**Hand-over after visit: wine-box packer**

They glue paper onto flat wine-box blanks by brush. It is slow and uneven, and new staff take weeks to learn it. They need a gantry glue sprayer with two guns that repeats a taught path. Other box makers have asked for the same, so plan on 200 a year.

**Work**
- Water-based glue, 3 bar at the guns, 8 litres on board.
- Each gun covers 900 x 800 mm and lifts 80 mm. Gun spacing sets from 170 to 260 mm.
- 600 mm/s in the plane, 200 mm/s vertically, with 5 kg on the vertical axis. Glue lines within 1 mm.
- Blanks down to 250 x 100 mm must lie still. Mist must not drift into the room; their extraction hose is 100 mm.
- Show the operator where the first blank goes.

**Place**
- At most 2,000 wide, 1,550 deep and 1,500 high, without the mains lead. Under 450 kg, and moved by hand between jobs.
- Work surface 700 to 800 high, taking 300 N from a leaning operator. They sit or stand, so leave knee room 700 wide and 90 deep.
- Closed storage for 10 kg of nozzles and tools.
- 220 V single phase, 800 W. Shop air 5 to 8 bar. Dusty, sticky room.

**Must fit**
- Their teach pendant: 95 x 48 x 180, nine-pin D plug, RS-232. Their foot pedal: four-pin GX16 plug.

**Safety**
- One stop button ends motion and spray and takes pressure off the glue. The head must not drop.

**Money and means**
- Factory cost below 6,000 euros.
- We are a general machine builder: machining, sheet metal, welding, painting, plastics cutting and electrical assembly. Our press brake takes 1,250 mm. Suppliers offer castings, mouldings, forgings, extrusions, grinding, plating, circuit boards and automation parts.

---

## What the glue path asks of the axes

A box side may be only 200 mm long, so I allow 50 mm to reach 600 mm/s: a = 0.6² / (2 x 0.05) = 3.6 m/s². My mass estimates, to be weighed, are beam 12 kg, vertical unit 5 kg and slide 3 kg, plus the 5 kg payload.

- Front to back (Y): 25 kg x 3.6 + 30 N friction = 120 N.
- Across (X): 13 kg x 3.6 + 30 N = 77 N.
- Vertical (Z): 8 kg x (9.81 + 2) + 10 N = 104 N.

## Fixed table, moving beam

| Choice | Taken | Rejected, and why |
|---|---|---|
| Layout | Fixed table; a beam runs over it | Moving table: 800 of table plus 800 of travel is 1,600 deep, over the 1,550 limit |
| Long drives | Toothed belts | Ball screw: a 16 mm screw of 10 lead needs 3,600 rpm, but whirls near 900 over 1.5 m |
| Y drive | One motor and a cross shaft | Two motors: another motor and driver to pay for, and the beam skews if one stalls |
| Guides | Grooved rollers on steel rods | Ground rails: dearer, and their ball circuits suffer in glue mist |
| Holding blanks | Suction through the table | Pins or clamps: reset for every blank, and in the guns' way |

Two Y modules stand on low walls 1,445 apart. The beam crosses them, and one vertical slide carries both guns. The beam's right end and its motor run inside a hooded tower.

## One belt module, four times

All four modules share a 45 x 45 extrusion with two 10 mm rods, the end blocks and the carriage. That serves the cost limit: one die, and four of each block per machine. Two rollers per carriage sit on fixed bushes and two on eccentric ones, which take up play.

The long belts are HTD 5M, 15 wide. A 15-tooth pulley moves 75 mm a turn. With its belt it is 26 mm across and fits the block's 31 mm pocket; a 20-tooth one would be 34. A 15-to-30-tooth stage halves motor speed, so 600 mm/s means 960 rpm.

Peak thrust = holding torque x 2 / 11.94 mm x 0.9. Thrust at speed is estimated from the torque left there.

| Axis | Motor | Needed | At speed | Peak |
|---|---|---|---|---|
| Y | 3 N m | 120 N | 180 N | 450 N |
| X | 2.2 N m | 77 N | 135 N | 330 N |
| Z | 1.2 N m | 104 N | 120 N | 180 N |

A belt does not hold a load, so Z has a 2 N m power-off brake: 2 x 2 / 0.01194 = 335 N against 78 N of weight.

With the head far left, about two thirds of the Y thrust crosses the 12 mm shaft. Even with all 180 N it winds up 2.15 N m x 1.27 m / (80 GPa x 2,036 mm⁴) = 0.017 rad, or 0.2 mm at the belt. The couplings' soft inserts add to that.

The extrusion alone has about 160,000 mm⁴ against sagging. A 128 N head at mid-span lowers it 128 x 1,445³ / (48 x 70,000 x 160,000) = 0.7 mm. That changes spray height. The head also hangs ahead of the beam and twists it, which shifts the line; that is to be tested.

## Guns over the table

A short Z body saves height, but its carriage then sits low. A 10 mm saddle sets the slide plate 36 mm above the carriage. The 100 mm stroke then runs from 6 to 106 mm above the table, with the guns in their lowest holes.

The guns hang from a slotted bar. Spacing slides, height steps by 25, and tilt is clamped.

X travels 995, not a round 1,000. With the guns upright, at their widest and in a higher hole, the last 5 mm would run a hose elbow 0.2 mm into a screw head on the right wall panel; as it is, the elbow clears it by 4.8.

## Suction, mist and glue

The table has 1,485 holes of 3 mm over a plenum. Their rows are 25 apart, and four of them lie on the middles of the 40 wide bearers, so each of these bearers covers one row only; 5 mm further forward, the next row would be partly covered too. Air goes through a trap with a drip tray and washable filter to the blower, and out by a 100 mm spigot. I count on 280 Pa with the table bare. On a 250 x 100 blank that is at most 7 N, and only if the vacuum spreads under the whole board.

A full-depth steel wall parts tank, air filter and trap from the electrics. Glue goes round the outside into the tower. A 10 litre tank lifts out through a rear hatch.

## Materials and processes at 200 a year

| Pieces | Material | Process, and what it asks |
|---|---|---|
| Frame, walls, bearers | S235 tube, 8 mm corner plates | Sawn, jig drilled, welded, powder coated; the tubes' threads are rivet nuts set after coating |
| Skins, doors, hood | DC01, mostly 1.5 and 2 mm | Laser and brake; the 1,700 apron is two welded halves for our 1,250 brake |
| Table | Phenolic laminate, 15 mm | Router |
| Module bodies | 6063-T6 | Extruded and sawn; about 800 m a year repays a die |
| Blocks, carriages, plates | 6061-T6 | Milled; 800 of each block would be slow to repay casting tools |
| Pulleys | 6061-T6 | Turned, grooves milled |
| Drive shafts, bushes | 303 stainless | Turned; bearing seats ground |
| Cross shaft | C45, chromed | Sawn bar |
| Wipers; buffers | Acetal; NBR | Laser cut, no moulds |

Motors, drivers, rollers, bearings, couplings, guns, valves, blower, tank, casters and switchgear are bought.

## Leads, hoses and the stop

The loom rises through the tower deck, runs in one drag chain to the beam and in a second to the head. Motor leads, signals, air and glue have separate lanes. Valves sit on the head, so gun air lines are short.

The stop button drops the 48 V motor supply, gun valves and brake supply, and opens the tank to a silencer.

## Building and reaching it

1. Weld and coat the cabinet; set rivet nuts.
2. Fit casters, blower, air units, controls, backplate, drawers, table, knee panel and apron.
3. Build the modules on the bench.
4. Set both Y modules on the walls with the cross shaft between them. The right one is the datum; gauge the left parallel to it, then bolt down. The holes allow 3 mm either way.
5. Add beam, Z unit, guns, chains and lines, then the covers.

The side door opens on the electrics, and the rear lid on tray and filter.

## Check against the brief

| Target | Verdict |
|---|---|
| Reach 900 x 800, lift 80 | Met: 995 x 892 over the table, 100 |
| Spacing 170 to 260 | Met: up to 290; at 170 the guns are still about 70 clear of each other |
| 600 and 200 mm/s with 5 kg | To be tested; Z has only 15% thrust in hand |
| Lines within 1 mm | To be tested |
| Blank lies still; mist | To be tested; a 900 x 800 blank shuts most of the holes, so how the mist is drawn off then has to be worked out |
| 3 bar glue, 8 litres | Met for volume: 10 litres; the regulator gives up to 5 bar, and the loss in the hose is to be tested |
| First blank shown | Met: laser pointer |
| 2,000 x 1,550 x 1,500 | To be checked once guards and balancer are drawn: 1,791 x 1,375 x 1,306 without them, which leaves 209 x 175 x 194 |
| Under 450 kg, movable | To be weighed complete: 380 kg as drawn, which leaves 70 for guards and balancer; three 150 kg casters could carry it |
| Surface height; 300 N | Met at the table: 750; one bearer alone sees 300 x 1,375 / 4 / 1,756 mm³ = 59 MPa, and S235 yields at 235. The sheet apron's front edge is to be tested |
| Knee room 700 x 90 | Met: 815 x 110, from 151 to 592 above the floor |
| Storage 10 kg | Met: two drawers of 170 x 360 x 80, 5 kg each |
| 800 W | To be tested: (350 + 60) / 0.88 + 330 = 796 W with everything at its rating, but only if the supplies reach 88% |
| Air, extraction, pendant, pedal | Met for ports, sockets and holder, which is 101 x 55 inside; whether 5 bar of shop air feeds both guns at once is to be tested |
| Stop; head held | Stop to be tested, head not met: the circuit does both, but without power the beam can coast about 25 x 0.6² / (2 x 30) = 0.15 m, so braking it before the 48 V drops has to be worked out. The brake holds through two belts, and if one snaps the head drops. A spring balancer from head to slide must carry the 78 N without them; it adds weight to the head, and its upward pull on a lighter load has to be worked out |
| 6,000 euros | Not costed yet, which must be done before release; shared modules, one Y motor and no casting tools serve it |

Weak spots I must follow up:
- The electrics' cooling air enters unfiltered through slots in the floor. For this dusty, sticky room a filter mat must be added, and the cabinet's heat worked out with it.
- The bearers cover 180 suction holes; the smallest blank must also be tried over a bearer.
- The guides have wipers but no bellows, so they need cleaning; a trial in glue mist must show how often, and whether bellows have to be added.
- Z has no encoder; lost steps show only at homing. It must get a motor with one, which its driver can already use.
- A tilted gun reaches further than an upright one. Its hose elbow can still touch the right wall panel when X is fully right, and its air passage the left one when X is fully left. The taught path must stop short of both.
- The front, left side, back and top are open, as is the right side above the tower, and 450 N can trap a hand. Guarding needs a risk assessment. At the least, clear guards must close all five, with a front door that stays locked until the axes stand still; opening it for every blank costs time.

I have yet to draw the balancer and the guards into the model that follows. Both hold up release: no machine goes to a customer without them.

design.py (build123d, millimetres) builds the pieces and their assembly, and ends with product, the parts list, where each made piece names the folder of its shop programs. Part 1 of 5:

FILE: design.py
"""Twin-gun gantry glue sprayer: a welded cabinet with a suction table, four belt modules and two spray guns."""
import math
from collections import defaultdict

from build123d import *
from build123d.topology import SkipClean


# ---------------------------------------------------------------- cabinet: x from the middle, y from the front, z from the floor
SKIN, PLATE, BRACKET_T = 1.5, 2, 3  # sheets; the inner bend radius is one thickness
HALF_W, DEPTH, BASE_Z, TABLE_Z, TABLE_T = 850, 1100, 100, 750, 15
FRAME_TOP, INNER = TABLE_Z - TABLE_T, HALF_W - SKIN
TUBE, TUBE_WALL, BASE_H, WIDE_TUBE, SMALL_TUBE = 40, 3, 30, 60, 20  # frame
CORNER_T, CORNER_X, CORNER_Y = 8, (610, 845), (4, 124)  # caster plates
FLOOR_Z, RAIL_Z = BASE_Z + CORNER_T + BASE_H, FRAME_TOP - TUBE
BASE_MID, RAIL_MID, PLENUM_Z, DECK_Z = FLOOR_Z - BASE_H / 2, FRAME_TOP - TUBE / 2, RAIL_Z - PLATE, FRAME_TOP + SKIN
FRONT_Y, REAR_Y, SIDE_X = SKIN + TUBE / 2, DEPTH - SKIN - TUBE / 2, INNER - TUBE / 2
CROSS_L, SIDE_L, BASE_END, TOP_END = REAR_Y - FRONT_Y - TUBE, 980, 780, 846
WALL_TUBE, WALL_TOP, WALL_SPAN = 50, 955, 1445
LEFT_X = WALL_TUBE / 2 - INNER
RIGHT_X, TABLE_X = LEFT_X + WALL_SPAN, LEFT_X + WALL_SPAN / 2
WALL_BOLTS_Y, WALL_SCREWS_Z = (160, 420, 680, 940), (TABLE_Z + 12, WALL_TOP - 12)
ALIGN_HOLE, ALIGN_ACCESS, ALIGN_WASHER = 11, 22, (5.5, 18, 2)  # each Y module shifts 3 either way on its wall
WALL_FACES = ((LEFT_X, -1), (LEFT_X, 1), (RIGHT_X, -1))
BASE_CROSS_X = (-634, -210, 210, RIGHT_X)
TOP_CROSS_X = (WIDE_TUBE / 2 - INNER, RIGHT_X - (WIDE_TUBE - WALL_TUBE) / 2, INNER - WIDE_TUBE / 2)
BEARER_L, BEARER_PITCH = TOP_CROSS_X[1] - TOP_CROSS_X[0] - WIDE_TUBE, 175
BEARERS_Y, STAY_PITCH = [DEPTH / 2 + k * BEARER_PITCH for k in range(-2, 3)], 345
RUNNER_Y = (4, 400)
POSTS = [(-SIDE_X, RUNNER_Y[1] + TUBE / 2), (-SIDE_X, 1020), (SIDE_X, 80), (SIDE_X, 1020), (RIGHT_X, FRONT_Y), (RIGHT_X, REAR_Y), (0, REAR_Y)]
CASTER_AT, CASTER_HOLES, WHEEL_D, WHEEL_TRAIL, FOOT_AT = (668, 68), (78, 60), 75, 28, (805, 32)
KNEE_X, KNEE_DEPTH, KNEE_SLOPE_Z, KICK_Z, RETURN_DEPTH = (-612, 203), 110, (665, 592), 151, 130
KICK_SCREWS_X = (-578, -204.5, 169)
BAY_X, BAY_DEPTH, BAY_TOP, HOSE_HOLE = (229, 596), 440, 680, (60, 652)
DRAWER_X, DRAWER_Z, DRAWER_FRONT = (KNEE_X[0] - HALF_W) / 2, (348, 548), (198, 98)
DRAWER_W, DRAWER_H, DRAWER_L, DRAWER_TRAVEL = 169.6, 80, 360, 250
SLIDE_T, SLIDE_H, SLIDE_Y, SLIDE_FIX_Y, SLIDE_DRAWER_Y = 12.7, 35, (6, 356), (45, 325), (70, 250)
PULL, PULL_CUT, PULL_UP = (96, 21), (90, 17), 9
APRON_OUT, APRON_LIP_Z, APRON_FOOT, APRON_Z = 115, 727, 30, 679
APRON_SLOPE = math.degrees(math.atan2(APRON_LIP_Z - APRON_Z, APRON_OUT - APRON_FOOT))
APRON_FACE = Location((0, -(APRON_OUT + APRON_FOOT) / 2, (APRON_LIP_Z + APRON_Z) / 2), (180 - APRON_SLOPE, 0, 0))
APRON_RIBS_X, APRON_ROWS, APRON_HOLES = [325 * (k - 2.5) for k in range(6)], (-38, 38), (-320, 0, 320)
APRON_SCREWS_X = [side * HALF_W / 2 + x for side in (-1, 1) for x in APRON_HOLES]
TABLE_W, SUCTION_D, SUCTION_PITCH, SUCTION_COUNT, SUCTION_Y = WALL_SPAN - WALL_TUBE - 1, 3, 25, (45, 33), 475  # a bearer covers one row
TABLE_SCREWS = [(TABLE_X + x, y) for y, row in ((FRONT_Y, (-675, 0, 675)), (DEPTH / 2, (-675, 675)), (REAR_Y, (-630, 0, 630))) for x in row]
HOOD_X, HOOD_L, HOOD_TOP, HOOD_BEVEL, HOOD_FLANGE, HOOD_RIM = 648.5, 1260, 1146, 40, 35, 12
HOOD_SCREWS_X, HOOD_SCREWS_Y = (690, 745), (FRONT_Y, HOOD_L - FRONT_Y)
STIFFENER_X, STIFFENER_Y = (675, 835), (890, 1220)  # carry the tower where it overhangs the cabinet
DECK_LIP_X, DECK_LIP_H = 600, 25  # stands above the table's edge, behind the wall panel
HOOD_PANEL_Y, HOOD_PANEL_Z = (30, HOOD_L - 30), (815, 1102)
HOOD_PANEL_SCREWS = [(y, z) for y in (40, HOOD_L / 2, HOOD_L - 40) for z in (860 if y == 40 else 825, 1092)]
HOLDER_AT, HOLDER_W, HOLDER_H, HOLDER_OUT, HOLDER_SCREWS = (78, 742), 104, 101, 58, [(-25, 45), (25, 45)]
COVER_SCREWS = [(x, z) for x in (60, 410, 760) for z in (BASE_MID, RAIL_MID)]  # rear covers
DOOR_Y, DOOR_Z, DOOR_OUT, DOOR_GAP, DOORWAY_Y, DOORWAY_Z = (130, 1040), (165, 655), 20, 0.5, (155, 995), (185, 635)
DOOR_FACE = Location(Plane.YZ.shift_origin((0, sum(DOOR_Y) / 2, sum(DOOR_Z) / 2)).offset(HALF_W + DOOR_OUT))
DOOR_W, DOOR_H, WINDOW, WINDOW_BEVEL, LOCK_IN = DOOR_Y[1] - DOOR_Y[0], DOOR_Z[1] - DOOR_Z[0], (600, 340), 50, 50
WINDOW_STUDS = [(x, y) for x in (-280, 0, 280) for y in (-180, 180)]
HINGE_OUT, HINGE_BACK, HINGE_SCREWS, LOCK_GRIP = 11, 9, (8, 22), 22.1
HINGES = ((-150, 1), (150, -1))  # height, and the way its pin points: the pins face each other, so a door can't be lifted off
PANEL_X, PANEL_PITCH, ISOLATOR_Z, BUTTON_Z, GAUGE_Z, REGULATOR_Z = 723, 50, 575, 484, 396, 306
BUTTON_HOLE, GAUGE_HOLE, GAUGE_PCD, REGULATOR_HOLE, SOCKET_HOLE = 22.3, 42.5, 51, 30.5, 16.3  # buttons to IEC 60947-5-1
STOP_AT, PEDAL_AT, PENDANT_AT, PENDANT_EARS, PENDANT_T = (749, 895), (770, 139), (807, 649), 31, 3
DSUB_SHELL, DSUB_CUT, DSUB_SCREWS, DSUB_HOLE = (19.3, 10.7), (20, 11.4), 12.5, 3.1  # DE-9 to IEC 60807-3
GLAND_AT = (36, 628)
AIR_INLET_AT = (970, 151)  # under the door, and ahead of the rear foot's stud
LOOM_HOLE, STOP_HOLE, DECK_GLAND, REAR_GLAND = (750, 940), (725, 110), (790, 1170), (500, 680)
FAN_AT, FAN_HOLES, TANK_AT, DRIP_TRAY, DRIP_TRAY_H = (740, 540), 105, (400, 900), 240, 25
TANK_Z, TANK_H, TANK_AIR_X, COCK_H, G14 = FLOOR_Z + 2 * SKIN, 360, 45, 60, (13.16, 1.337)  # G1/4 to ISO 228
HATCH, HATCH_LAP, HATCH_Z = (380, 530), 25, 400  # the tank comes out here to be filled
HATCH_FACE = Location(Plane((TANK_AT[0], DEPTH + DOOR_OUT, HATCH_Z), x_dir=(-1, 0, 0), z_dir=(0, 1, 0)))

# ---------------------------------------------------------------- mist trap, blower and air service, left of the bay wall
TRAP_X, TRAP_Y, TRAP_INLET = (-620, -320), (820, DEPTH - SKIN), ((-585, -485), (845, 1055))
TRAP_MIDDLE, TRAP_WINDOW, TRAP_LID, SEAL = (sum(TRAP_X) / 2, 390), (246, 420), (294, 468), (8, 3, 2)  # foam tape: width, free, fitted
LID_SCREWS = [(TRAP_MIDDLE[0] + x, TRAP_MIDDLE[1] + z) for x in (-138, 138) for z in (-190, 0, 190)]
BLOWER_AT, BLOWER_BOLTS, BLOWER_INLET, BLOWER_STUB = (TRAP_X[1], 960, 470), 130, 120, 32
BLOWER_OUTLET, SPIGOT_D, SPIGOT_OUT = (-85, -62), 100, 40
AIR_UNITS_Y, AIR_UNITS_Z = {"Shut-off valve": 1000, "Air filter": 900, "Dump valve": 660}, 590
AIR_UNIT_HOLES, AIR_UNIT_PORT, AIR_UNIT_OUT, COIL_DROP = [(-14, 22), (14, 22)], 32, 28, 60
AIR_CROSSINGS = {"raw": (1015, 175), "filtered": (790, 678), "tank": (560, 678)}  # y and z in the bay wall
LEAD_CROSSINGS = {"blower": (520, 175), "dump valve": (600, 175)}

# ---------------------------------------------------------------- backplate, from its middle: along y, up
BACKPLATE, BACKPLATE_AT, BACKPLATE_HOLES = (800, 430), (575, 410), (750, 390)
BACKPLATE_FACE = Location(Plane.YZ.shift_origin((0, *BACKPLATE_AT)).offset(RIGHT_X + TUBE / 2 + PLATE))
BACKPLATE_POSTS = [(RIGHT_X, BACKPLATE_AT[0] + side * BACKPLATE_HOLES[0] / 2) for side in (-1, 1)]
BOARD, BOARD_T, BOARD_HOLES, BOARD_AT, STANDOFF_H = (160, 100), 1.6, [(x, y) for x in (-75, 0, 75) for y in (-45, 45)], (-230, 120), 10
BOARD_PLUGS = {"supply": (-55, -43), "stop": (40, -43), "pointer switch": (54, -43), "sensors": (19, 43), "head": (51, 43), "pedal": (-73, -15), "pendant": (-73, 15)}
BOARD_PLUGS |= {f"{axis} driver": (73, 24 * (k - 1)) for k, axis in enumerate("XYZ")}
DRIVERS_AT, DRIVER_HOLES = [(-30 + 105 * k, 120) for k in range(3)], [(0, -56), (0, 56)]
SUPPLY_AT, SUPPLY_HOLES = (225, -110), [(x, y) for x in (-75, 75) for y in (-25, 25)]
FILTER_AT, FILTER_HOLES = (45, -110), [(0, -38), (0, 38)]
DIN_AT, DIN_L, DIN_HOLES, EARTH_AT = (-180, -110), 320, [(-150, 0), (150, 0)], (-320, -185)
FLOOR_EARTH_AT, DOOR_EARTH_AT = (740, 900), (370, -190)

# ---------------------------------------------------------------- belt modules: x across, y along, z from the base
PROFILE, ROD_D, ROD_X, ROD_Z, ROD_DOWEL = 45, 10, 17.5, 39.5, 5
CHANNEL_W, CHANNEL_Z, PORT_X, PORT_Z = 22, 38.5, 10.5, 6.5
SLOT_MOUTH, SLOT_W, SLOT_LIP, SLOT_DEPTH, SLOT_Z = 6.2, 11, 1.8, 7, 15  # slot 6 for M5 T-nuts
BLOCK_W, BLOCK_L, BLOCK_H, BLOCK_R, BLOCK_SINK = 53, 55, 53, 3, 10
AXLE_Y, AXLE_Z, AXLE_D, TENSION = BLOCK_L / 2, 33, 8, 4
POCKET_H, POCKET_DEPTH, POCKET_R = 31, 46, 6.5
BELT_PITCH, BELT_W, SHORT_BELT_W, BELT_BACK = 5, 15, 9, 1.65  # HTD 5M
GROOVE_DEPTH, GROOVE_R, GROOVE_FLARE, TIP_R = 2.2, 1.6, 10, 0.5  # HTD 5M groove, for a tooth 2.06 high with R1.49 and roots of R0.43
SMALL_TEETH, SMALL_D, LARGE_TEETH, LARGE_D, STAGE_CENTRES = 15, 22.7, 30, 46.6, 75.3  # belt 265-5M
PULLEY_W, HUB_D, STAGE_W, FLANGE_T, FLANGE_RISE, IDLER_SPACER = 17, 15, 11.5, 1.5, 2.5, 2.4
SHAFT_FIT, SEAT_FIT, BORE_PLAY = 0.01, 0.01, 0.02  # a bearing's turning ring is pressed, and its standing ring slides; pulleys slide on
SHAFT_D, SHAFT_FLAT, MOTOR_SHAFT_D, MOTOR_SHAFT_L, MOTOR_FLAT = 10, 1, 8, 22, 0.5
KEY, KEY_L, KEY_SEAT, KEY_WAY, MOTOR_KEY_Z, COLLAR_D = 3, 12, 1.8, 1.4, 15, 13  # DIN 6885 A 3 x 3 x 12, which the motors' 8 shafts also take as sold
DRIVE_BEARING, IDLER_BEARING, BEARING_X = (10, 15.1, 26, 8), (8, 10.6, 16, 5), 14  # bore, inner ring, outside, width: 6000 and 688
IDLER_SLEEVE = PULLEY_W - 2 * IDLER_BEARING[3]
SHOULDER_D, CIRCLIP_D, CIRCLIP_T, CIRCLIP_GROOVE = 22, 27.2, 1.2, 1.3  # DIN 472 for a 26 bore
CARRIAGE_W, CARRIAGE_L, SKIRT_Z, CEILING_Z, CARRIAGE_TOP = 96, 104, 26, 46, 67
ROLLER_X, ROLLER_Y, ROLLER_D, ROLLER_BORE, ROLLER_W = 33.5, 36, 24, 8, 11
ECCENTRIC, BUSH_HEAD, BUSH_HEX, FIXED_HEAD = 0.4, 13, 5, 3
TARGET_D, TARGET_NECK, TARGET_DROP = 20, 1, ROD_Z - ROLLER_W / 2 - SKIRT_Z  # the home sensor's target, level with the skirt
CLAMP_Y, CLAMP_L, CLAMP_HEAD, CLAMP_W, CLAMP_Z, CLAMP_SCREW = 37, 33, 10.8, 34, (39.5, 46, 54), (12.5, 50)
CLAMP_TEETH, CLAMP_GROOVE, CLAMP_ROOM, CLAMP_ROOF = 6, 3.6, 43.4, 54.5
CLAMP_CHANNEL, CLAMP_RELIEF_R = BELT_W + 0.6, 1.6
BUSH_BORE, BUSH_FLATS, SPACER_D, AXLE_HEAD = 5.2, 10, 10.5, (19, 2)
ADAPTER_T, ADAPTER_HOLES, SLIDE_HOLES = 8, (52, 88), (2 * ROLLER_X, 24)
BEAM_STEP_X, BEAM_STEP, BEAM_NUTS, BEAM_SLOT, Z_BASE_NUTS = -3, 4.5, (12, 36), 5, (-36, 0, 36)
WIPER_T, WIPER_SCREWS_X, WIPER_SCREW_Z, BUFFER = 2, (-13.5, -4.5, 4.5, 13.5), 58, (24, 6, 6)
CARRIAGE_END = CARRIAGE_L / 2 + WIPER_T
Y_BUFFER = (52, 12, 6)  # lies flat, and is squeezed along its 12
CARRIAGE_REACH, Y_REACH = CARRIAGE_END + BUFFER[2], CARRIAGE_END + Y_BUFFER[1]
STOP_FOOT, STOP_HORN, STOP_T, STOP_SCREWS, STOP_BUFFER = (16, 44), (51, 12), 10, 30, (38, 8, 8)
MOTOR, MOTOR_HOLES, MOTOR_PILOT, MOTOR_SLIDE = 57, 47.14, 38.1, 3  # NEMA 23
MOTOR_L = {"Y": 112, "X": 100, "Z": 84}
BRAKE_SOCKET = 14  # beside the Z motor's own socket
MOTOR_PLATE_T, MOTOR_PLATE_W, MOTOR_PLATE_Y, MOTOR_PLATE_HOLES = 8, 62, (-107, 31), (32, 26)
COVER_H, COVER_SCREWS_Y = 30, {-1: (-89, -38), 1: (-89, 0)}
STAGE_X = BLOCK_W / 2 + MOTOR_PLATE_T + 1
COUPLING_D, COUPLING_L, COUPLING_HUB, COUPLING_X, CROSS_SHAFT_D = 32, 40, 14, 66, 12
SHAFT_STAGE_END, SHAFT_COUPLING_END = STAGE_X + STAGE_W + 2 * FLANGE_T, COUPLING_X - COUPLING_L / 2 + COUPLING_HUB
POINTER_HOLE = (-40, 20)

# ---------------------------------------------------------------- axes as they stand
Y_LENGTH, X_LENGTH, Z_LENGTH = 1100, 1520, 250
BEAM_Y, HEAD_X, SLIDE_Z, BEAM_START, Z_START = 987, -84, 1126, -828, 958
BEAM_Z, BEAM_BACK = WALL_TOP + CARRIAGE_TOP + ADAPTER_T + PROFILE / 2, BEAM_Y + SLOT_Z
Z_BACK = BEAM_BACK - CARRIAGE_TOP - ADAPTER_T
Y_RANGE, Y_HOME = (BLOCK_L + Y_REACH - BEAM_Y, BLOCK_L + Y_LENGTH - Y_REACH - BEAM_Y), Y_LENGTH - 40
SADDLE_T, SADDLE_RISE, SADDLE_RELIEF = 10, 36, 2  # the Z carriage lies this much lower than the slide plate, behind it
Z_CARRIAGE, SADDLE_END, SADDLE_CAP_Z = SLIDE_Z - SADDLE_RISE, CARRIAGE_L / 2 + SADDLE_RISE, (SADDLE_T + SADDLE_RELIEF) / 2
X_RANGE, Z_STROKE, Z_UP = (-490, 505), 100, Z_START + Z_LENGTH - CARRIAGE_REACH - Z_CARRIAGE
Z_RANGE = (Z_UP - Z_STROKE, Z_UP)

# ---------------------------------------------------------------- head, guns and drag chains
SLIDE_PLATE_T, SLIDE_PLATE_L, SLIDE_GROOVE, TONGUE_W, TONGUE_END, TONGUE_HOLES_X = 6, 94, (10, 0.5), 50, -135, 12
BAR, BAR_L, BAR_X, BAR_Z = 30, 350, -106, 1008
BAR_Y = Z_BACK - CARRIAGE_TOP - SADDLE_T - SLIDE_PLATE_T - BAR / 2
HANGER_X, HANGER_W, HANGER_T, HANGER_DROP, HANGER_HOLES, HANGER_PITCH = (-232, 32), 25, 8, 124, 14, 25
T_NUT_L, SPREAD, LIMIT_PIN = 10, (17, 9), (3, 10)  # pins in the bar's slot let the guns out to 290 apart, clear of both walls while upright
LIMIT_PINS_X = [x + side * (out + (HANGER_HOLES + T_NUT_L + LIMIT_PIN[0]) / 2) for side, x, out in zip((-1, 1), HANGER_X, SPREAD)]
PIN_FLATS, PIN_PLAY, PIN_SUNK = 8, 0.15, 2.5  # the gun pin's flats lie in a slot of the hanger
GUN_PIN_D, GUN_PIN_L, GUN_MOUNT, GUN_INLET_Z, GUN_PILOT = 10, 27, (22, 86), 47, (27, 112)
NEEDLES, NEEDLE_LIFT, NEEDLE_SPRING = ("left needle", "right needle"), 2, (109, 122)
GUN_Y, NOZZLE_Z = BAR_Y - BAR / 2 - HANGER_T - 16, BAR_Z - HANGER_DROP - GUN_MOUNT[1]
HEAD_TOP = Z_START + Z_LENGTH + AXLE_Y + MOTOR_PLATE_W / 2 + SKIN
VALVE, VALVE_AT, VALVE_HOLES, VALVE_PORTS = (32, 58, 16), (38, 16), [(-5, -20), (5, -2)], (-42, 72)
JUNCTION, JUNCTION_AT, JUNCTION_HOLES = (26, 50, 17), (34, 112), [(0, -15), (0, 15)]
CHAIN_H, CHAIN_W, CHAIN_SIDE, CHAIN_BAR, CHAIN_R, CHAIN_BEND_LINKS, CHAIN_END_L = 32, 50, 6, 3.5, 105, 7, 44
CHAIN_END_HOLES = [(32, -10), (32, 10)]
LANES = {"X motor": -15.2, "Z motor": -7.9, "signals": -1.1, "air": 6.3, "glue": 14.7}  # across the chains
TRAY_W, TRAY_H = CHAIN_W + 4 * SKIN, 40
X_TRAY, X_TRAY_BRACKETS, X_CHAIN_Y, X_BEND_X, X_ANCHOR_X, HEAD_ANCHOR = (-700, 545), (-600, -240, 120, 440), BEAM_BACK + 38, -437, -20, -100
X_TRAY_Z = BEAM_Z - PROFILE / 2 + PLATE
Y_TRAY, Y_CHAIN_X, Y_BEND_Y, Y_ANCHOR_Y = (50, 870), 800, 570, 785
ARM_X, ARM_Y = BEAM_START + X_LENGTH + AXLE_Y + MOTOR_PLATE_W / 2 + SKIN, (BEAM_BACK + 20, BEAM_BACK + 20 + CHAIN_END_L)
ARM_SCREWS = [(BEAM_BACK - AXLE_Z - y, BEAM_Z - (BLOCK_W + MOTOR_PLATE_T) / 2) for y in COVER_SCREWS_Y[1]]
ARM_Z = DECK_Z + SKIN + 2 * CHAIN_R

# ---------------------------------------------------------------- threads and directions
PITCH = {3: 0.5, 4: 0.7, 5: 0.8, 6: 1, 8: 1.25, 16: 2}
CORE = {3: 2.5, 4: 3.3, 5: 4.2, 6: 5, 8: 6.8, 16: 14}
CLEAR = {3: 3.4, 4: 4.5, 5: 5.5, 6: 6.6, 8: 9}
SINK = {4: (7.8, 4.5), 5: (9.5, 5.2)}
RIVET_HOLE, RIVET_L, RIVET_SLEEVE = {4: 6, 5: 7}, {4: 8.5, 5: 9.5}, TUBE_WALL  # flush rivet nuts, as set, give the tubes their threads
CLINCH_HOLE, CLINCH_BODY = {3: 4.2, 4: 5.4}, {3: (6.3, 1.5), 4: (7.9, 2)}  # and self-clinching nuts the sheets
ACCESS_D = 11  # lets an M5 screw and its driver through
LEFT, RIGHT, FRONT, REAR, DOWN, UP = (-1, 0, 0), (1, 0, 0), (0, -1, 0), (0, 1, 0), (0, 0, -1), (0, 0, 1)
ORIGIN, SIDES, CUT = (0, 0, 0), (-1, 1), Mode.SUBTRACT


# ================================================================ features
def about(size, middle=0):
    return middle - size / 2, middle + size / 2


def corners(w, h, middle=(0, 0)):
    return [(x, y) for x in about(w, middle[0]) for y in about(h, middle[1])]


def shifted(points, by):
    return [(x + by[0], y + by[1]) for x, y in points]


def level(points, z):
    return [(x, y, z) for x, y in points]


def ring(d, count, middle=(0, 0)):
    return shifted([(d / 2 * math.sin(math.tau * k / count), d / 2 * math.cos(math.tau * k / count)) for k in range(count)], middle)


def facing(point, way):
    return Location(Plane(point, z_dir=way))


def span(x, y, radius=0, mode=Mode.ADD):
    """A rectangle of the open sketch, between two x and two y."""
    with Locations((sum(x) / 2, sum(y) / 2)):
        if radius:
            RectangleRounded(abs(x[1] - x[0]), abs(y[1] - y[0]), radius, mode=mode)
        else:
            Rectangle(abs(x[1] - x[0]), abs(y[1] - y[0]), mode=mode)


def outline(points, mode=Mode.ADD):
    """A polygon of the open sketch, whichever way round its corners run."""
    turn = sum(a[0] * b[1] - a[1] * b[0] for a, b in zip(points, points[1:] + points[:1]))
    Polygon(*(points if turn > 0 else points[::-1]), align=None, mode=mode)


def pierce(d, points):
    """Round holes in the open sketch."""
    with Locations(*points):
        Circle(d / 2, mode=CUT)


def block(x, y, z, mode=Mode.ADD):
    with Locations((min(x), min(y), min(z))):
        Box(abs(x[1] - x[0]), abs(y[1] - y[0]), abs(z[1] - z[0]), align=Align.MIN, mode=mode)


def boss(d, length, way, points, mode=Mode.ADD):
    with Locations(*[facing(point, way) for point in points]):
        Cylinder(d / 2, length, align=(Align.CENTER, Align.CENTER, Align.MIN), mode=mode)


def drill(d, depth, way, points):
    boss(d, depth, way, points, CUT)


def tap_blind(size, depth, way, points):
    drill(size, depth, way, points)
    drill(CORE[size], depth + 3 * PITCH[size], way, points)


def counterbore(size, depth, way, points, sink=None):
    drill(CLEAR[size], depth, way, points)
    drill(SINK[size][0], sink or SINK[size][1], way, points)


def countersink(d, way, points):
    with Locations(*[facing(point, way) for point in points]):
        Cone(d / 2, 0, d / 2, align=(Align.CENTER, Align.CENTER, Align.MIN), mode=CUT)


def turn(profile, mode=Mode.ADD):
    """Revolves corners given as (diameter, z) about Z."""
    with BuildSketch(Plane.XZ) as half:
        outline([(d / 2, z) for d, z in profile])
    revolve(half.sketch.faces(), Axis.Z, mode=mode)


def hexagon(across, z, mode=Mode.ADD):
    with BuildSketch(Plane.XY.offset(z[0])) as section:
        RegularPolygon(across / 2, 6, major_radius=False)
    extrude(section.sketch, z[1] - z[0], mode=mode)


def fold(plane, path, reach, t=SKIN):
    """A folded sheet. One face follows path, the metal lies to its left, and it runs over reach along the plane's normal."""
    points = [Vector(*p) for p in path]
    ways = [(b - a).normalized() for a, b in zip(points, points[1:])]
    lefts = [Vector(-w.Y, w.X) for w in ways]
    others = [p + (a + b) * t / (1 + a.dot(b)) for p, a, b in zip(points, lefts[:1] + lefts, lefts + lefts[-1:])]
    with BuildSketch(plane.offset(min(reach))) as section:
        outline([(p.X, p.Y) for p in points + others[::-1]])
        for point, other, a, b in zip(points[1:], others[1:], ways, ways[1:]):
            outer, inner = (point, other) if a.cross(b).Z > 0 else (other, point)
            fillet(section.vertices().sort_by_distance(inner)[0], t)
            fillet(section.vertices().sort_by_distance(outer)[0], 2 * t)
    extrude(section.sketch, abs(reach[1] - reach[0]), dir=plane.z_dir)


def pan(x, y, depth):
    """A sheet with its outer face on z = 0 and four flanges folded down."""
    for plane, (a, b), reach in ((Plane.XZ, x, (-y[0] - 2 * SKIN, -y[1] + 2 * SKIN)), (Plane.YZ, y, (x[0] + 2 * SKIN, x[1] - 2 * SKIN))):
        fold(plane, [(b, -depth), (b, 0), (a, 0), (a, -depth)], reach)


def tube(plane, w, h, reach, wall=TUBE_WALL):
    with BuildSketch(plane.offset(reach[0])) as section:
        RectangleRounded(w, h, 1.5 * wall)
        RectangleRounded(w - 2 * wall, h - 2 * wall, 0.5 * wall, mode=CUT)
    extrude(section.sketch, reach[1] - reach[0])


def t_slots(mouths):
    """T-slots in the open sketch; each mouth's y points into the metal."""
    half = [(SLOT_MOUTH / 2, 0), (SLOT_MOUTH / 2, SLOT_LIP), (SLOT_W / 2, SLOT_LIP), (SLOT_W / 2, SLOT_DEPTH - 1.7), (SLOT_W / 2 - 1.7, SLOT_DEPTH)]
    with Locations(*mouths):
        outline(half + [(-x, y) for x, y in half[::-1]], CUT)


def belt_teeth(d, teeth, z):
    """A disc with HTD 5M grooves: a round bottom, flared flanks and rounded tips; a tooth points along +X."""
    foot = Vector(0, GROOVE_R).rotate(Axis.Z, GROOVE_FLARE)
    mouth = foot + Vector(GROOVE_DEPTH, 0).rotate(Axis.Z, GROOVE_FLARE)
    with BuildSketch(mode=Mode.PRIVATE) as groove:
        with BuildLine():
            ThreePointArc(foot, (-GROOVE_R, 0), (foot.X, -foot.Y))
            Polyline((foot.X, -foot.Y), (mouth.X, -mouth.Y), mouth, foot)
        make_face()
    with BuildSketch(Plane.XY.offset(z[0])) as disc:
        with Locations(Rot(0, 0, 180 / teeth)):
            Circle(d / 2)
        with PolarLocations(d / 2 - GROOVE_DEPTH + GROOVE_R, teeth, 180 / teeth):
            add(groove.sketch, mode=CUT)
        fillet([v for v in disc.vertices() if math.hypot(v.X, v.Y) > d / 2 - 0.01], TIP_R)
    extrude(disc.sketch, z[1] - z[0])


def keyed_bore(bore, screw_z):
    """A pulley's bore, with its keyway toward +X and its set screw from -Y."""
    with BuildSketch() as section:
        Circle(bore / 2)
        span((0, round(bore) / 2 + KEY_WAY), about(KEY))
    extrude(section.sketch, PULLEY_W, both=True, mode=CUT)
    drill(4, LARGE_D, FRONT, [(0, 0, screw_z)])


def key_seat(d, z):
    with BuildSketch(Plane.YZ.offset(d / 2 - KEY_SEAT)) as seat:
        with Locations((0, z)):
            SlotOverall(KEY_L, KEY, rotation=90)
    extrude(seat.sketch, KEY, mode=CUT)


# ================================================================ welded frame
def make_corner_plate():
    with BuildPart() as plate:
        with BuildSketch():
            span(CORNER_X, CORNER_Y, 6)
            pierce(6, corners(*CASTER_HOLES, CASTER_AT))
            pierce(16, [FOOT_AT])
        extrude(amount=CORNER_T / 2, both=True)
    return plate.part


def make_base_front_rail():
    with BuildPart() as rail:
        tube(Plane.YZ, TUBE, BASE_H, (-BASE_END, RIGHT_X + WALL_TUBE / 2))
        drill(RIVET_HOLE[5], TUBE_WALL, REAR, [(x, -TUBE / 2, 0) for x in KICK_SCREWS_X])
    return rail.part


def make_base_rear_rail():
    with BuildPart() as rail:
        tube(Plane.YZ, TUBE, BASE_H, (-BASE_END, BASE_END))
        drill(RIVET_HOLE[4], TUBE_WALL, FRONT, [(side * x, TUBE / 2, 0) for side in SIDES for x, z in COVER_SCREWS if z == BASE_MID])
    return rail.part


def make_base_cross_rail():
    with BuildPart() as rail:
        tube(Plane.XZ, TUBE, BASE_H, about(CROSS_L))
    return rail.part


def make_base_side_rail():
    with BuildPart() as rail:
        tube(Plane.XZ, TUBE, BASE_H, about(SIDE_L))
    return rail.part


def make_post():
    with BuildPart() as post:
        tube(Plane.XY, TUBE, TUBE, (0, RAIL_Z - FLOOR_Z))
        drill(3.4, TUBE_WALL, REAR, [(0, -TUBE / 2, 60)])  # weld vent
    return post.part


def make_backplate_post():
    with BuildPart() as post:
        tube(Plane.XY, TUBE, TUBE, (0, RAIL_Z - FLOOR_Z))
        drill(RIVET_HOLE[5], TUBE_WALL, LEFT, [(TUBE / 2, 0, z - FLOOR_Z) for z in about(BACKPLATE_HOLES[1], BACKPLATE_AT[1])])
    return post.part


def make_top_front_rail():
    with BuildPart() as rail:
        tube(Plane.YZ, TUBE, TUBE, (-TOP_END, TOP_END))
        drill(RIVET_HOLE[5], TUBE_WALL, REAR, [(x, -TUBE / 2, 0) for x in APRON_SCREWS_X])
        drill(RIVET_HOLE[5], TUBE_WALL, DOWN, [(x, 0, TUBE / 2) for x in [x for x, y in TABLE_SCREWS if y == FRONT_Y] + list(HOOD_SCREWS_X)])
    return rail.part


def make_top_rear_rail():
    with BuildPart() as rail:
        tube(Plane.YZ, TUBE, TUBE, (-TOP_END, TOP_END))
        drill(RIVET_HOLE[4], TUBE_WALL, FRONT, [(side * x, TUBE / 2, 0) for side in SIDES for x, z in COVER_SCREWS if z == RAIL_MID])
        drill(RIVET_HOLE[5], TUBE_WALL, DOWN, [(x, 0, TUBE / 2) for x, y in TABLE_SCREWS if y == REAR_Y])
    return rail.part


def make_top_cross_rail():
    with BuildPart() as rail:
        tube(Plane.XZ, WIDE_TUBE, TUBE, about(CROSS_L))
        drill(3.4, TUBE_WALL, UP, [(0, 0, -TUBE / 2)])  # weld vent
    return rail.part


def make_table_bearer():
    with BuildPart() as bearer:
        tube(Plane.YZ, TUBE, SMALL_TUBE, about(BEARER_L))
        drill(RIVET_HOLE[5], TUBE_WALL, DOWN, [(x - TABLE_X, 0, SMALL_TUBE / 2) for x, y in TABLE_SCREWS if y == DEPTH / 2])
    return bearer.part


def make_plenum_stay():
    """Ties the plenum's floor to a bearer: 1 kPa of suction lifts the floor 0.3."""
    with BuildPart() as stay:
        tube(Plane.ZX, SMALL_TUBE, SMALL_TUBE, about(TUBE), PLATE)
    return stay.part


def make_drawer_runner():
    with BuildPart() as runner:
        tube(Plane.ZX, SMALL_TUBE, SMALL_TUBE, RUNNER_Y, PLATE)
        drill(RIVET_HOLE[4], PLATE, LEFT, [(SMALL_TUBE / 2, y, 0) for y in SLIDE_FIX_Y])
    return runner.part


def make_runner_post():
    with BuildPart() as post:
        tube(Plane.XY, SMALL_TUBE, SMALL_TUBE, (0, DRAWER_Z[1] + SMALL_TUBE - FLOOR_Z), PLATE)
    return post.part


def make_deck_stiffener():
    with BuildPart() as stiffener:
        tube(Plane.ZX, SMALL_TUBE, SMALL_TUBE, STIFFENER_Y, PLATE)
    return stiffener.part


def make_floor():
    with BuildPart() as floor:
        with BuildSketch():
            span((-TOP_END, TOP_END), (SKIN, DEPTH - SKIN))
            for x, y in POSTS + BACKPLATE_POSTS:
                span(about(TUBE + 8, x), about(TUBE + 8, y), mode=CUT)
            for side in SIDES:
                span((side * 750, side * HALF_W), (0, 60), mode=CUT)
                span((side * 785, side * HALF_W), (DEPTH - 60, DEPTH), mode=CUT)
            with Locations((PANEL_X, 300)), GridLocations(0, 16, 1, 12):  # cooling air inlet
                SlotOverall(100, 6, mode=CUT)
            pierce(4, [FLOOR_EARTH_AT])
        extrude(amount=SKIN)
    return floor.part


def make_plenum_floor():
    with BuildPart() as floor:
        with BuildSketch():
            span(about(BEARER_L + 24, TABLE_X), about(CROSS_L + 24, DEPTH / 2))
            span(about(TUBE + 8), (REAR_Y - TUBE / 2, DEPTH), mode=CUT)
            span((TRAP_X[0] - 6, TRAP_X[1] + 6), TRAP_Y)
            span(*TRAP_INLET, 15, CUT)
        extrude(amount=PLATE)
    return floor.part


def make_trap_wall():
    """Front and blower side of the mist trap, which stands between floor and plenum."""
    with BuildPart() as wall:
        (left, right), (front, rear) = TRAP_X, TRAP_Y
        fold(Plane.XY, [(left, front), (right, front), (right, rear - PLATE)], (FLOOR_Z + SKIN, PLENUM_Z), PLATE)
        drill(BLOWER_INLET + 1, PLATE, LEFT, [BLOWER_AT])
        drill(CLEAR[6], PLATE, LEFT, [(right, y, z) for y, z in corners(BLOWER_BOLTS, BLOWER_BOLTS, BLOWER_AT[1:])])
    return wall.part


def make_trap_frame():
    """The trap's other two sides; tray and filter come out through its window."""
    with BuildPart() as frame:
        (left, right), (front, rear) = TRAP_X, TRAP_Y
        fold(Plane.XY, [(right, rear), (left, rear), (left, front + PLATE)], (FLOOR_Z + SKIN, PLENUM_Z), PLATE)
        with BuildSketch(Plane.XZ.offset(-rear)):
            with Locations(TRAP_MIDDLE):
                RectangleRounded(*TRAP_WINDOW, 4)
        extrude(amount=PLATE, mode=CUT)
        drill(CLINCH_HOLE[4], PLATE, FRONT, [(x, rear, z) for x, z in LID_SCREWS])
    return frame.part


def make_trap_lid():
    with BuildPart() as lid:
        with BuildSketch(Plane.XZ):
            with Locations(TRAP_MIDDLE):
                RectangleRounded(*TRAP_LID, 6)
            pierce(CLEAR[4], LID_SCREWS)
        extrude(amount=-PLATE)
    return lid.part


def make_drip_tray():
    """One locates the tank, and one lies in the trap. The welds that shut its corners are left off"""
    with BuildPart() as tray:
        pan(about(DRIP_TRAY), about(DRIP_TRAY), DRIP_TRAY_H)
    return tray.part


def make_tower_deck():
    """The roof of the electrics: it laps the rail under the wall, and is seam welded to rails and wall posts."""
    with BuildPart() as deck:
        with BuildSketch():
            span((RIGHT_X + WALL_TUBE / 2, HALF_W), (0, HOOD_L))
            pierce(56, [LOOM_HOLE])
            pierce(26, [STOP_HOLE])
            pierce(SOCKET_HOLE, [DECK_GLAND])
            for d, y in zip((CLEAR[8], CLEAR[5]), HOOD_SCREWS_Y):  # the front pair clears the rail's rivet nuts
                pierce(d, [(x, y) for x in HOOD_SCREWS_X])
        extrude(amount=SKIN)
        fold(Plane.XZ, [(DECK_LIP_X, DECK_LIP_H), (DECK_LIP_X, 0), (HOOD_X, 0)], (-WALL_TUBE, WALL_TUBE - DEPTH))
    return deck.part


# ================================================================ cabinet skins, walls and table
def make_wall_post():
    with BuildPart() as post:
        tube(Plane.XY, WALL_TUBE, WALL_TUBE, (0, WALL_TOP - FRAME_TOP))
        for side in SIDES:
            drill(RIVET_HOLE[4], TUBE_WALL, (-side, 0, 0), [(side * WALL_TUBE / 2, 0, z - FRAME_TOP) for z in WALL_SCREWS_Z])
    return post.part


def make_wall_beam():
    with BuildPart() as beam:
        tube(Plane.XZ, WALL_TUBE, WALL_TUBE, about(DEPTH - 2 * WALL_TUBE))
        for side, d in zip(SIDES, (ALIGN_ACCESS, ALIGN_HOLE)):
            drill(d, TUBE_WALL, (0, 0, -side), [(0, y - DEPTH / 2, side * WALL_TUBE / 2) for y in WALL_BOLTS_Y])
    return beam.part


def make_wall_panel():
    with BuildPart() as panel:
        with BuildSketch(Plane.YZ):
            span((8, DEPTH - 16), (0.5, WALL_TOP - TABLE_Z - 0.5), 2)
            pierce(CLEAR[4], [(y, z - TABLE_Z) for y in about(DEPTH - WALL_TUBE, DEPTH / 2) for z in WALL_SCREWS_Z])
        extrude(amount=SKIN / 2, both=True)
    return panel.part


def rail_notches(x):
    """Takes a return flange away where the front rails pass."""
    for z in ((BASE_Z, FLOOR_Z + SKIN), (PLENUM_Z, FRAME_TOP)):
        block(about(4 * SKIN + 2, x), (0, RETURN_DEPTH), z, CUT)


def make_pedestal():
    with BuildPart() as skin:
        fold(Plane.XY, [(-HALF_W, DEPTH), (-HALF_W, 0), (KNEE_X[0], 0), (KNEE_X[0], RETURN_DEPTH)], (BASE_Z, FRAME_TOP))
        rail_notches(KNEE_X[0])
        with BuildSketch(Plane.XZ):
            for z in DRAWER_Z:
                span(about(DRAWER_FRONT[0] + 3, DRAWER_X), about(DRAWER_FRONT[1] + 3, z), 1)
        extrude(amount=-SKIN, mode=CUT)
        drill(CLEAR[8], SKIN, REAR, [(x, 0, RAIL_MID) for x in APRON_SCREWS_X if x < KNEE_X[0]])
    return skin.part


def hinge_screws(face, width):
    """Where a door's hinges are screwed on, from inside the wall."""
    return [(face * Pos(width / 2 + HINGE_BACK, up - way * z, -DOOR_OUT - SKIN)).position for up, way in HINGES for z in HINGE_SCREWS]


def column_screws():
    gauges = [p for x in about(2 * PANEL_PITCH, PANEL_X) for p in ring(GAUGE_PCD, 3, (x, GAUGE_Z))]
    return gauges + shifted([(-PENDANT_EARS, 0), (PENDANT_EARS, 0)], PENDANT_AT)


def make_control_column():
    with BuildPart() as skin:
        fold(Plane.XY, [(KNEE_X[1], RETURN_DEPTH), (KNEE_X[1], 0), (HALF_W, 0), (HALF_W, DEPTH)], (BASE_Z, FRAME_TOP))
        rail_notches(KNEE_X[1])
        block(BAY_X, (0, SKIN), (FLOOR_Z + SKIN, BAY_TOP), CUT)
        pair = about(2 * PANEL_PITCH, PANEL_X)
        for d, points in (
            (BUTTON_HOLE, [(PANEL_X, ISOLATOR_Z)] + [(x, BUTTON_Z) for x in (*pair, PANEL_X)]),
            (GAUGE_HOLE, [(x, GAUGE_Z) for x in pair]),
            (CLINCH_HOLE[3], column_screws()),
            (REGULATOR_HOLE, [(x, REGULATOR_Z) for x in pair]),
            (SOCKET_HOLE, [PEDAL_AT]),
            (36, [PENDANT_AT]),
            (CLEAR[8], [(x, RAIL_MID) for x in APRON_SCREWS_X if x > KNEE_X[1]]),
        ):
            drill(d, SKIN, REAR, [(x, 0, z) for x, z in points])
        with BuildSketch(Plane.YZ.offset(INNER)):
            span(DOORWAY_Y, DOORWAY_Z, 8)
        extrude(amount=SKIN, mode=CUT)
        drill(SOCKET_HOLE, SKIN, LEFT, [(HALF_W, *GLAND_AT), (HALF_W, *AIR_INLET_AT)])
        drill(CLEAR[4], SKIN, RIGHT, hinge_screws(DOOR_FACE, DOOR_W))
    return skin.part


def make_bay_liner():
    with BuildPart() as liner:
        fold(Plane.XY, [(0, SKIN), (0, BAY_DEPTH), (BAY_X[1] - BAY_X[0], BAY_DEPTH)], (0, PLENUM_Z - FLOOR_Z - SKIN))
    return liner.part


def air_unit_screws():
    return [p for y in AIR_UNITS_Y.values() for p in shifted(AIR_UNIT_HOLES, (y, AIR_UNITS_Z))]


def make_bay_wall():
    """Behind the bay it runs on to the rear cover, and parts glue and condensate from the electrics"""
    with BuildPart() as wall:
        with BuildSketch(Plane.YZ):
            span((SKIN, DEPTH - SKIN), (FLOOR_Z + SKIN, PLENUM_Z))
            pierce(26, [HOSE_HOLE])
            pierce(SOCKET_HOLE, [*AIR_CROSSINGS.values(), *LEAD_CROSSINGS.values()])
            pierce(CLINCH_HOLE[4], air_unit_screws())
        extrude(amount=SKIN)
    return wall.part


def make_knee_panel():
    with BuildPart() as panel:
        path = [(0, FRAME_TOP), (0, KNEE_SLOPE_Z[0]), (KNEE_DEPTH, KNEE_SLOPE_Z[1]), (KNEE_DEPTH, KICK_Z - SKIN), (KNEE_DEPTH - 22, KICK_Z - SKIN)]
        fold(Plane.YZ, path, (KNEE_X[0] + 0.5, KNEE_X[1] - 0.5))
        drill(CLEAR[6], SKIN, REAR, [(x, 0, RAIL_MID) for x in APRON_SCREWS_X if KNEE_X[0] < x < KNEE_X[1]])
    return panel.part


def make_kick_strip():
    with BuildPart() as strip:
        fold(Plane.YZ, [(KNEE_DEPTH - SKIN, KICK_Z), (0, KICK_Z), (0, BASE_Z)], (KNEE_X[0] + 0.5, KNEE_X[1] - 0.5))
        with BuildSketch(Plane.XZ):
            with Locations(*[(x, BASE_MID - 3) for x in KICK_SCREWS_X]):
                SlotOverall(16, CLEAR[5], rotation=90)
        extrude(amount=-SKIN, mode=CUT)
    return strip.part


def make_apron_half():
    """Two halves, butt welded and ground flush, because the brake is 1250 long"""
    with BuildPart() as half:
        fold(Plane.YZ, [(-APRON_FOOT, APRON_Z), (0, APRON_Z), (0, TABLE_Z), (-APRON_OUT, TABLE_Z), (-APRON_OUT, APRON_LIP_Z)], about(HALF_W))
        drill(CLEAR[5], SKIN, FRONT, [(x, 0, RAIL_MID) for x in APRON_HOLES])
    return half.part


def apron_inside():
    """The two inner corners of the apron's slope."""
    upper, lower = (SKIN * math.tan(math.radians(angle / 2)) for angle in (90 - APRON_SLOPE, APRON_SLOPE))
    return [(SKIN - APRON_OUT, APRON_LIP_Z + upper), (lower - APRON_FOOT, APRON_Z + SKIN)]


def make_apron_rib():
    with BuildPart() as rib:
        fold(Plane.YZ, [(SKIN - APRON_OUT, TABLE_Z - 4), *apron_inside(), (-6, APRON_Z + SKIN)], about(30), PLATE)
        with BuildSketch(Plane(APRON_FACE)):
            with Locations(*[(0, y) for y in APRON_ROWS]):
                Circle(CLINCH_HOLE[4] / 2)
        extrude(amount=-SKIN - PLATE - 1, mode=CUT)
    return rib.part


def make_apron_end():
    with BuildPart() as end:
        with BuildSketch(Plane.YZ) as section:
            outline([(SKIN - APRON_OUT, TABLE_Z - SKIN), *apron_inside(), (-SKIN, APRON_Z + SKIN), (-SKIN, TABLE_Z - SKIN)])
            fillet(section.vertices(), PLATE)
        extrude(amount=SKIN / 2, both=True)
    return end.part


def make_apron_strip():
    with BuildPart() as strip:
        with BuildSketch():
            Rectangle(2 * HALF_W, 93)
            pierce(CLEAR[4], [(x, y) for x in APRON_RIBS_X for y in APRON_ROWS])
        extrude(amount=-SKIN)
    return strip.part


def suction_holes():
    columns, rows = SUCTION_COUNT
    return [(TABLE_X + SUCTION_PITCH * (i - (columns - 1) / 2), SUCTION_Y + SUCTION_PITCH * (j - (rows - 1) / 2)) for j in range(rows) for i in range(columns)]


def make_table():
    with SkipClean(), BuildPart() as table:
        edge = Wire.make_rect(TABLE_W, DEPTH, Plane((TABLE_X, DEPTH / 2, 0)))
        extrude(Face(edge, [Wire.make_circle(SUCTION_D / 2, Plane((x, y, 0))) for x, y in suction_holes()]), TABLE_T, dir=DOWN, clean=False)
        with Locations(*TABLE_SCREWS):
            Hole(CLEAR[5] / 2, TABLE_T)
    return table.part


def hood_line(inset):
    """The tower's outline from the side, inset from its outer face, from the rear foot to the front one."""
    slant = inset * math.tan(math.radians(22.5))
    front = [(inset, DECK_Z + min(inset, SKIN)), (inset, HOOD_TOP - HOOD_BEVEL - slant), (HOOD_BEVEL + slant, HOOD_TOP - inset)]
    return [(HOOD_L - y, z) for y, z in front] + front[::-1]


def make_hood():
    with BuildPart() as hood:
        fold(Plane.YZ, [(HOOD_L - HOOD_FLANGE, DECK_Z), *hood_line(0), (HOOD_FLANGE, DECK_Z)], (HOOD_X, HALF_W))
        drill(BUTTON_HOLE, SKIN, REAR, [(STOP_AT[0], 0, STOP_AT[1])])
        drill(CLEAR[5], SKIN, UP, [(x, y, DECK_Z) for x in HOOD_SCREWS_X for y in HOOD_SCREWS_Y])
    return hood.part


def make_hood_side():
    with BuildPart() as side:
        with BuildSketch(Plane.YZ) as blank:
            outline(hood_line(SKIN))
            fillet(blank.vertices(), PLATE)
            span((HOOD_FLANGE + 1, HOOD_L - HOOD_FLANGE - 1), (DECK_Z, HOOD_PANEL_Z[0]))  # stands on the deck
            span((HOOD_PANEL_Y[0] + 20, HOOD_PANEL_Y[1] - 20), (HOOD_PANEL_Z[0] + 36, HOOD_PANEL_Z[1] - 20), 8, CUT)
            pierce(CLINCH_HOLE[4], HOOD_PANEL_SCREWS + shifted(HOLDER_SCREWS, HOLDER_AT))
        extrude(amount=-PLATE)
    return side.part


def make_hood_rim():
    with BuildPart() as rim:
        with BuildSketch(Plane.YZ) as blank:
            outline(hood_line(SKIN) + hood_line(SKIN + HOOD_RIM)[::-1])
            fillet(blank.vertices(), PLATE)
        extrude(amount=PLATE)
    return rim.part


def make_hood_panel():
    with BuildPart() as panel:
        with BuildSketch(Plane.YZ):
            span(HOOD_PANEL_Y, HOOD_PANEL_Z, 3)
            span((0, HOLDER_AT[0] + HOLDER_W / 2 + 2), (0, HOLDER_AT[1] + HOLDER_H + 2), 2, CUT)
            pierce(CLEAR[4], HOOD_PANEL_SCREWS)
        extrude(amount=SKIN)
    return panel.part


def make_pendant_holder():
    with BuildPart() as holder:
        half, lip = HOLDER_W / 2, 14
        fold(Plane.XY, [(HOLDER_OUT, half - lip), (HOLDER_OUT, half), (0, half), (0, -half), (HOLDER_OUT, -half), (HOLDER_OUT, lip - half)], (4, HOLDER_H))
        fold(Plane.XZ, [(0, 20), (0, 0), (HOLDER_OUT - 8, 0)], about(HOLDER_W - 10))
        drill(CLEAR[4], SKIN, RIGHT, [(0, y, z) for y, z in HOLDER_SCREWS])
    return holder.part


def rear_cover(side):
    """A rear cover's sketch"""
    span((side * 0.5, side * (INNER - 0.5)), (BASE_Z, FRAME_TOP - 1), 2)
    pierce(CLEAR[4], [(side * x, z) for x, z in COVER_SCREWS])


def make_left_rear_cover():
    with BuildPart() as cover:
        with BuildSketch(Plane.XZ):
            rear_cover(-1)
            with Locations(TRAP_MIDDLE):
                RectangleRounded(TRAP_LID[0] + 4, TRAP_LID[1] + 4, 8, mode=CUT)
            pierce(SPIGOT_D + 6, [(BLOWER_AT[0] - BLOWER_OUTLET[1], BLOWER_AT[2] + BLOWER_OUTLET[0])])
        extrude(amount=SKIN)
    return cover.part


def make_right_rear_cover():
    with BuildPart() as cover:
        with BuildSketch(Plane.XZ):
            rear_cover(1)
            with Locations(FAN_AT), GridLocations(0, 10, 1, 9):
                SlotOverall(88, 6, mode=CUT)
            span(about(HATCH[0] - 2 * HATCH_LAP, TANK_AT[0]), about(HATCH[1] - 2 * HATCH_LAP, HATCH_Z), 8, CUT)
            pierce(CLEAR[4], [(p.X, p.Z) for p in hinge_screws(HATCH_FACE, HATCH[0])])
            pierce(CLEAR[4], corners(FAN_HOLES, FAN_HOLES, FAN_AT))
            pierce(SOCKET_HOLE, [REAR_GLAND])
        extrude(amount=SKIN)
    return cover.part


def door_pan(width, height):
    pan(about(width), about(height), DOOR_OUT - DOOR_GAP)
    drill(SOCKET_HOLE, SKIN, DOWN, [(LOCK_IN - width / 2, 0, 0)])
    drill(CLEAR[4], SKIN, LEFT, [(width / 2, up + way * z, HINGE_OUT - DOOR_OUT) for up, way in HINGES for z in HINGE_SCREWS])

def make_tank_hatch():
    with BuildPart() as hatch:
        door_pan(*HATCH)
    return hatch.part


def make_door():
    with BuildPart() as door:
        door_pan(DOOR_W, DOOR_H)
        with BuildSketch() as window:
            Rectangle(*WINDOW)
            chamfer(window.vertices(), WINDOW_BEVEL)
        extrude(amount=-SKIN, mode=CUT)
        drill(4, SKIN, DOWN, level(WINDOW_STUDS + [DOOR_EARTH_AT], 0))
    return door.part


def make_window():
    with BuildPart() as pane:
        with BuildSketch():
            RectangleRounded(WINDOW[0] + 30, WINDOW[1] + 44, 6)
            pierce(CLEAR[5], WINDOW_STUDS)
        extrude(amount=-3)
    return pane.part


def make_drawer_front():
    with BuildPart() as front:
        with BuildSketch(Plane.XZ):
            RectangleRounded(*DRAWER_FRONT, 1)
            span(about(PULL_CUT[0]), about(PULL_CUT[1], PULL_UP), mode=CUT)
        extrude(amount=-SKIN)
    return front.part


def make_drawer_box():
    with BuildPart() as box:
        (left, right), (low, high) = about(DRAWER_W), about(DRAWER_H)
        fold(Plane.XZ, [(left, high), (left, low), (right, low), (right, high)], (-SKIN, 2 * SKIN - DRAWER_L))
        fold(Plane.YZ, [(SKIN, low), (DRAWER_L, low), (DRAWER_L, high)], about(DRAWER_W - 4 * SKIN))
        drill(CLEAR[4], DRAWER_W, RIGHT, [(left, y, 0) for y in SLIDE_DRAWER_Y])
    return box.part


def make_socket_plate():
    with BuildPart() as plate:
        with BuildSketch() as blank:
            Circle(25)
            SlotCenterToCenter(2 * PENDANT_EARS, 13)
            fillet([v for v in blank.vertices() if 20 < abs(v.X) < 25], 2)
            RectangleRounded(*DSUB_CUT, 2, mode=CUT)
            pierce(DSUB_HOLE, [(side * DSUB_SCREWS, 0) for side in SIDES])
            with GridLocations(2 * PENDANT_EARS, 0, 2, 1):
                SlotCenterToCenter(4, 3.5, mode=CUT)
        extrude(amount=PENDANT_T)
    return plate.part


def backplate_screws():
    units = [(DRIVER_HOLES, at) for at in DRIVERS_AT] + [(FILTER_HOLES, FILTER_AT), (DIN_HOLES, DIN_AT)]
    return [p for holes, at in units for p in shifted(holes, at)]


def make_backplate():
    with BuildPart() as plate:
        with BuildSketch():
            RectangleRounded(*BACKPLATE, 5)
            pierce(CLEAR[5], corners(*BACKPLATE_HOLES))
            pierce(CLEAR[4], shifted(SUPPLY_HOLES, SUPPLY_AT))
            pierce(4.2, shifted(BOARD_HOLES, BOARD_AT))
            pierce(CLINCH_HOLE[4], backplate_screws())
            pierce(4, [EARTH_AT])
        extrude(amount=-PLATE)
    return plate.part


def make_controller_board():
    with BuildPart() as board:
        with BuildSketch():
            Rectangle(*BOARD)
            pierce(3.2, BOARD_HOLES)
        extrude(amount=BOARD_T)
    return board.part


# ================================================================ belt modules
def module_body(length):
    with BuildPart() as body:
        with BuildSketch(Plane.XZ):
            half = PROFILE / 2
            span((-half, half), (0, PROFILE), 1)
            span(about(CHANNEL_W), (CHANNEL_Z, PROFILE + 2), 0.5, CUT)
            pierce(ROD_D, [(side * ROD_X, ROD_Z) for side in SIDES])
            for side in SIDES:  # the rollers' way to the rods
                relief = [(15, PROFILE), (15, ROD_Z), (20.7, ROD_Z), (20.7, 33), (half, 31), (half, PROFILE)]
                outline([(side * x, z) for x, z in relief], CUT)
            hollow = [(10, 11.5), (13, 14), (13, 22), (19.5, 24), (19.5, 29.5), (11, 35.5)]  # the belt's way back
            outline(hollow + [(-x, z) for x, z in hollow[::-1]], CUT)
            t_slots([Location(), Location((half, SLOT_Z), 90), Location((-half, SLOT_Z), -90)])
            pierce(CORE[5], [(side * PORT_X, PORT_Z) for side in SIDES])
        extrude(amount=-length)
        for y, way in ((0, REAR), (length, FRONT)):
            drill(5, 13, way, [(side * PORT_X, y, PORT_Z) for side in SIDES])
    return body.part


def make_y_body():
    return module_body(Y_LENGTH)


def make_x_body():
    return module_body(X_LENGTH)


def make_z_body():
    return module_body(Z_LENGTH)


def end_block(way):
    """What both end blocks share; way is 1 at the drive end and -1 at the idler end."""
    with BuildSketch() as plan:
        span(about(BLOCK_W), (0, way * BLOCK_L))
        fillet([v for v in plan.vertices() if abs(v.Y) > 1], BLOCK_R)
    extrude(plan.sketch, BLOCK_H)
    with BuildSketch(Plane.XZ) as mouth:
        span(about(CHANNEL_W), about(POCKET_H, AXLE_Z), POCKET_R)
    extrude(mouth.sketch, -way * POCKET_DEPTH, mode=CUT)
    rods = [(side * ROD_X, 0, ROD_Z) for side in SIDES]
    drill(ROD_D + 0.1, ROD_DOWEL + 0.5, (0, way, 0), rods)
    counterbore(5, BLOCK_L, (0, -way, 0), [(side * PORT_X, way * BLOCK_L, PORT_Z) for side in SIDES], BLOCK_SINK)


def make_drive_block():
    """The shaft, with its pulley and bearings on, slides in from +X to a shoulder; a circlip keeps it there."""
    with BuildPart() as housing:
        end_block(1)
        mouth, reach = [(BLOCK_W / 2, AXLE_Y, AXLE_Z)], BEARING_X + DRIVE_BEARING[3]
        drill(SHOULDER_D, BLOCK_W, LEFT, mouth)
        drill(DRIVE_BEARING[2] + SEAT_FIT, BLOCK_W / 2 + reach, LEFT, mouth)
        drill(CIRCLIP_D, CIRCLIP_GROOVE, RIGHT, [(reach, AXLE_Y, AXLE_Z)])
        countersink(DRIVE_BEARING[2] + 0.6, LEFT, mouth)
        tap_blind(4, 8, LEFT, [(BLOCK_W / 2, y, z) for y, z in corners(*MOTOR_PLATE_HOLES, (AXLE_Y, AXLE_Z))])
    return housing.part


def make_idler_block():
    with BuildPart() as housing:
        end_block(-1)
        with BuildSketch(Plane.YZ):
            with Locations((-AXLE_Y, AXLE_Z)):
                SlotCenterToCenter(2 * TENSION, AXLE_D + 0.2)
        extrude(amount=BLOCK_W, both=True, mode=CUT)
        counterbore(4, AXLE_Y, REAR, [(side * ROD_X, -BLOCK_L, AXLE_Z) for side in SIDES])
        tap_blind(4, 8, RIGHT, [(-BLOCK_W / 2, *POINTER_HOLE)])
    return housing.part


def make_carriage():
    with BuildPart() as carriage:
        with BuildSketch(Plane.XY.offset(SKIRT_Z)):
            Rectangle(CARRIAGE_W, CARRIAGE_L)
        extrude(amount=CARRIAGE_TOP - SKIRT_Z)
        with BuildSketch(Plane.XY.offset(SKIRT_Z)):  # room for the body and the rollers
            Rectangle(PROFILE + 3, CARRIAGE_L)
            for y in about(2 * (ROLLER_Y - ECCENTRIC)):
                with Locations((0, y)):
                    SlotCenterToCenter(2 * ROLLER_X, ROLLER_D + 1.6)
        extrude(amount=CEILING_Z - SKIRT_Z, mode=CUT)
        with BuildSketch(Plane.XY.offset(CEILING_Z)):  # a belt clamp slides in at each end
            for side in SIDES:
                span(about(CLAMP_ROOM), (side * CLAMP_Y, side * CARRIAGE_L), 4.5)
        extrude(amount=CLAMP_ROOF - CEILING_Z, mode=CUT)
        roof = CARRIAGE_TOP - CEILING_Z
        drill(5, roof, DOWN, level(corners(2 * ROLLER_X, 2 * ROLLER_Y), CARRIAGE_TOP))
        tap_blind(5, 12, DOWN, level(corners(*ADAPTER_HOLES) + corners(*SLIDE_HOLES), CARRIAGE_TOP))
        for side in SIDES:
            tap_blind(4, 12, (0, -side, 0), [(x, side * CLAMP_Y, CLAMP_SCREW[1]) for x in about(2 * CLAMP_SCREW[0])])
            tap_blind(3, 7, (0, -side, 0), [(x, side * CARRIAGE_L / 2, WIPER_SCREW_Z) for x in WIPER_SCREWS_X])
    return carriage.part


def clamp_grooves():
    return [-BELT_PITCH * (k + 0.9) for k in range(CLAMP_TEETH)]


def clamp_relief():
    return clamp_grooves()[0] + BELT_PITCH - CLAMP_GROOVE / 2, CLAMP_HEAD + BELT_PITCH
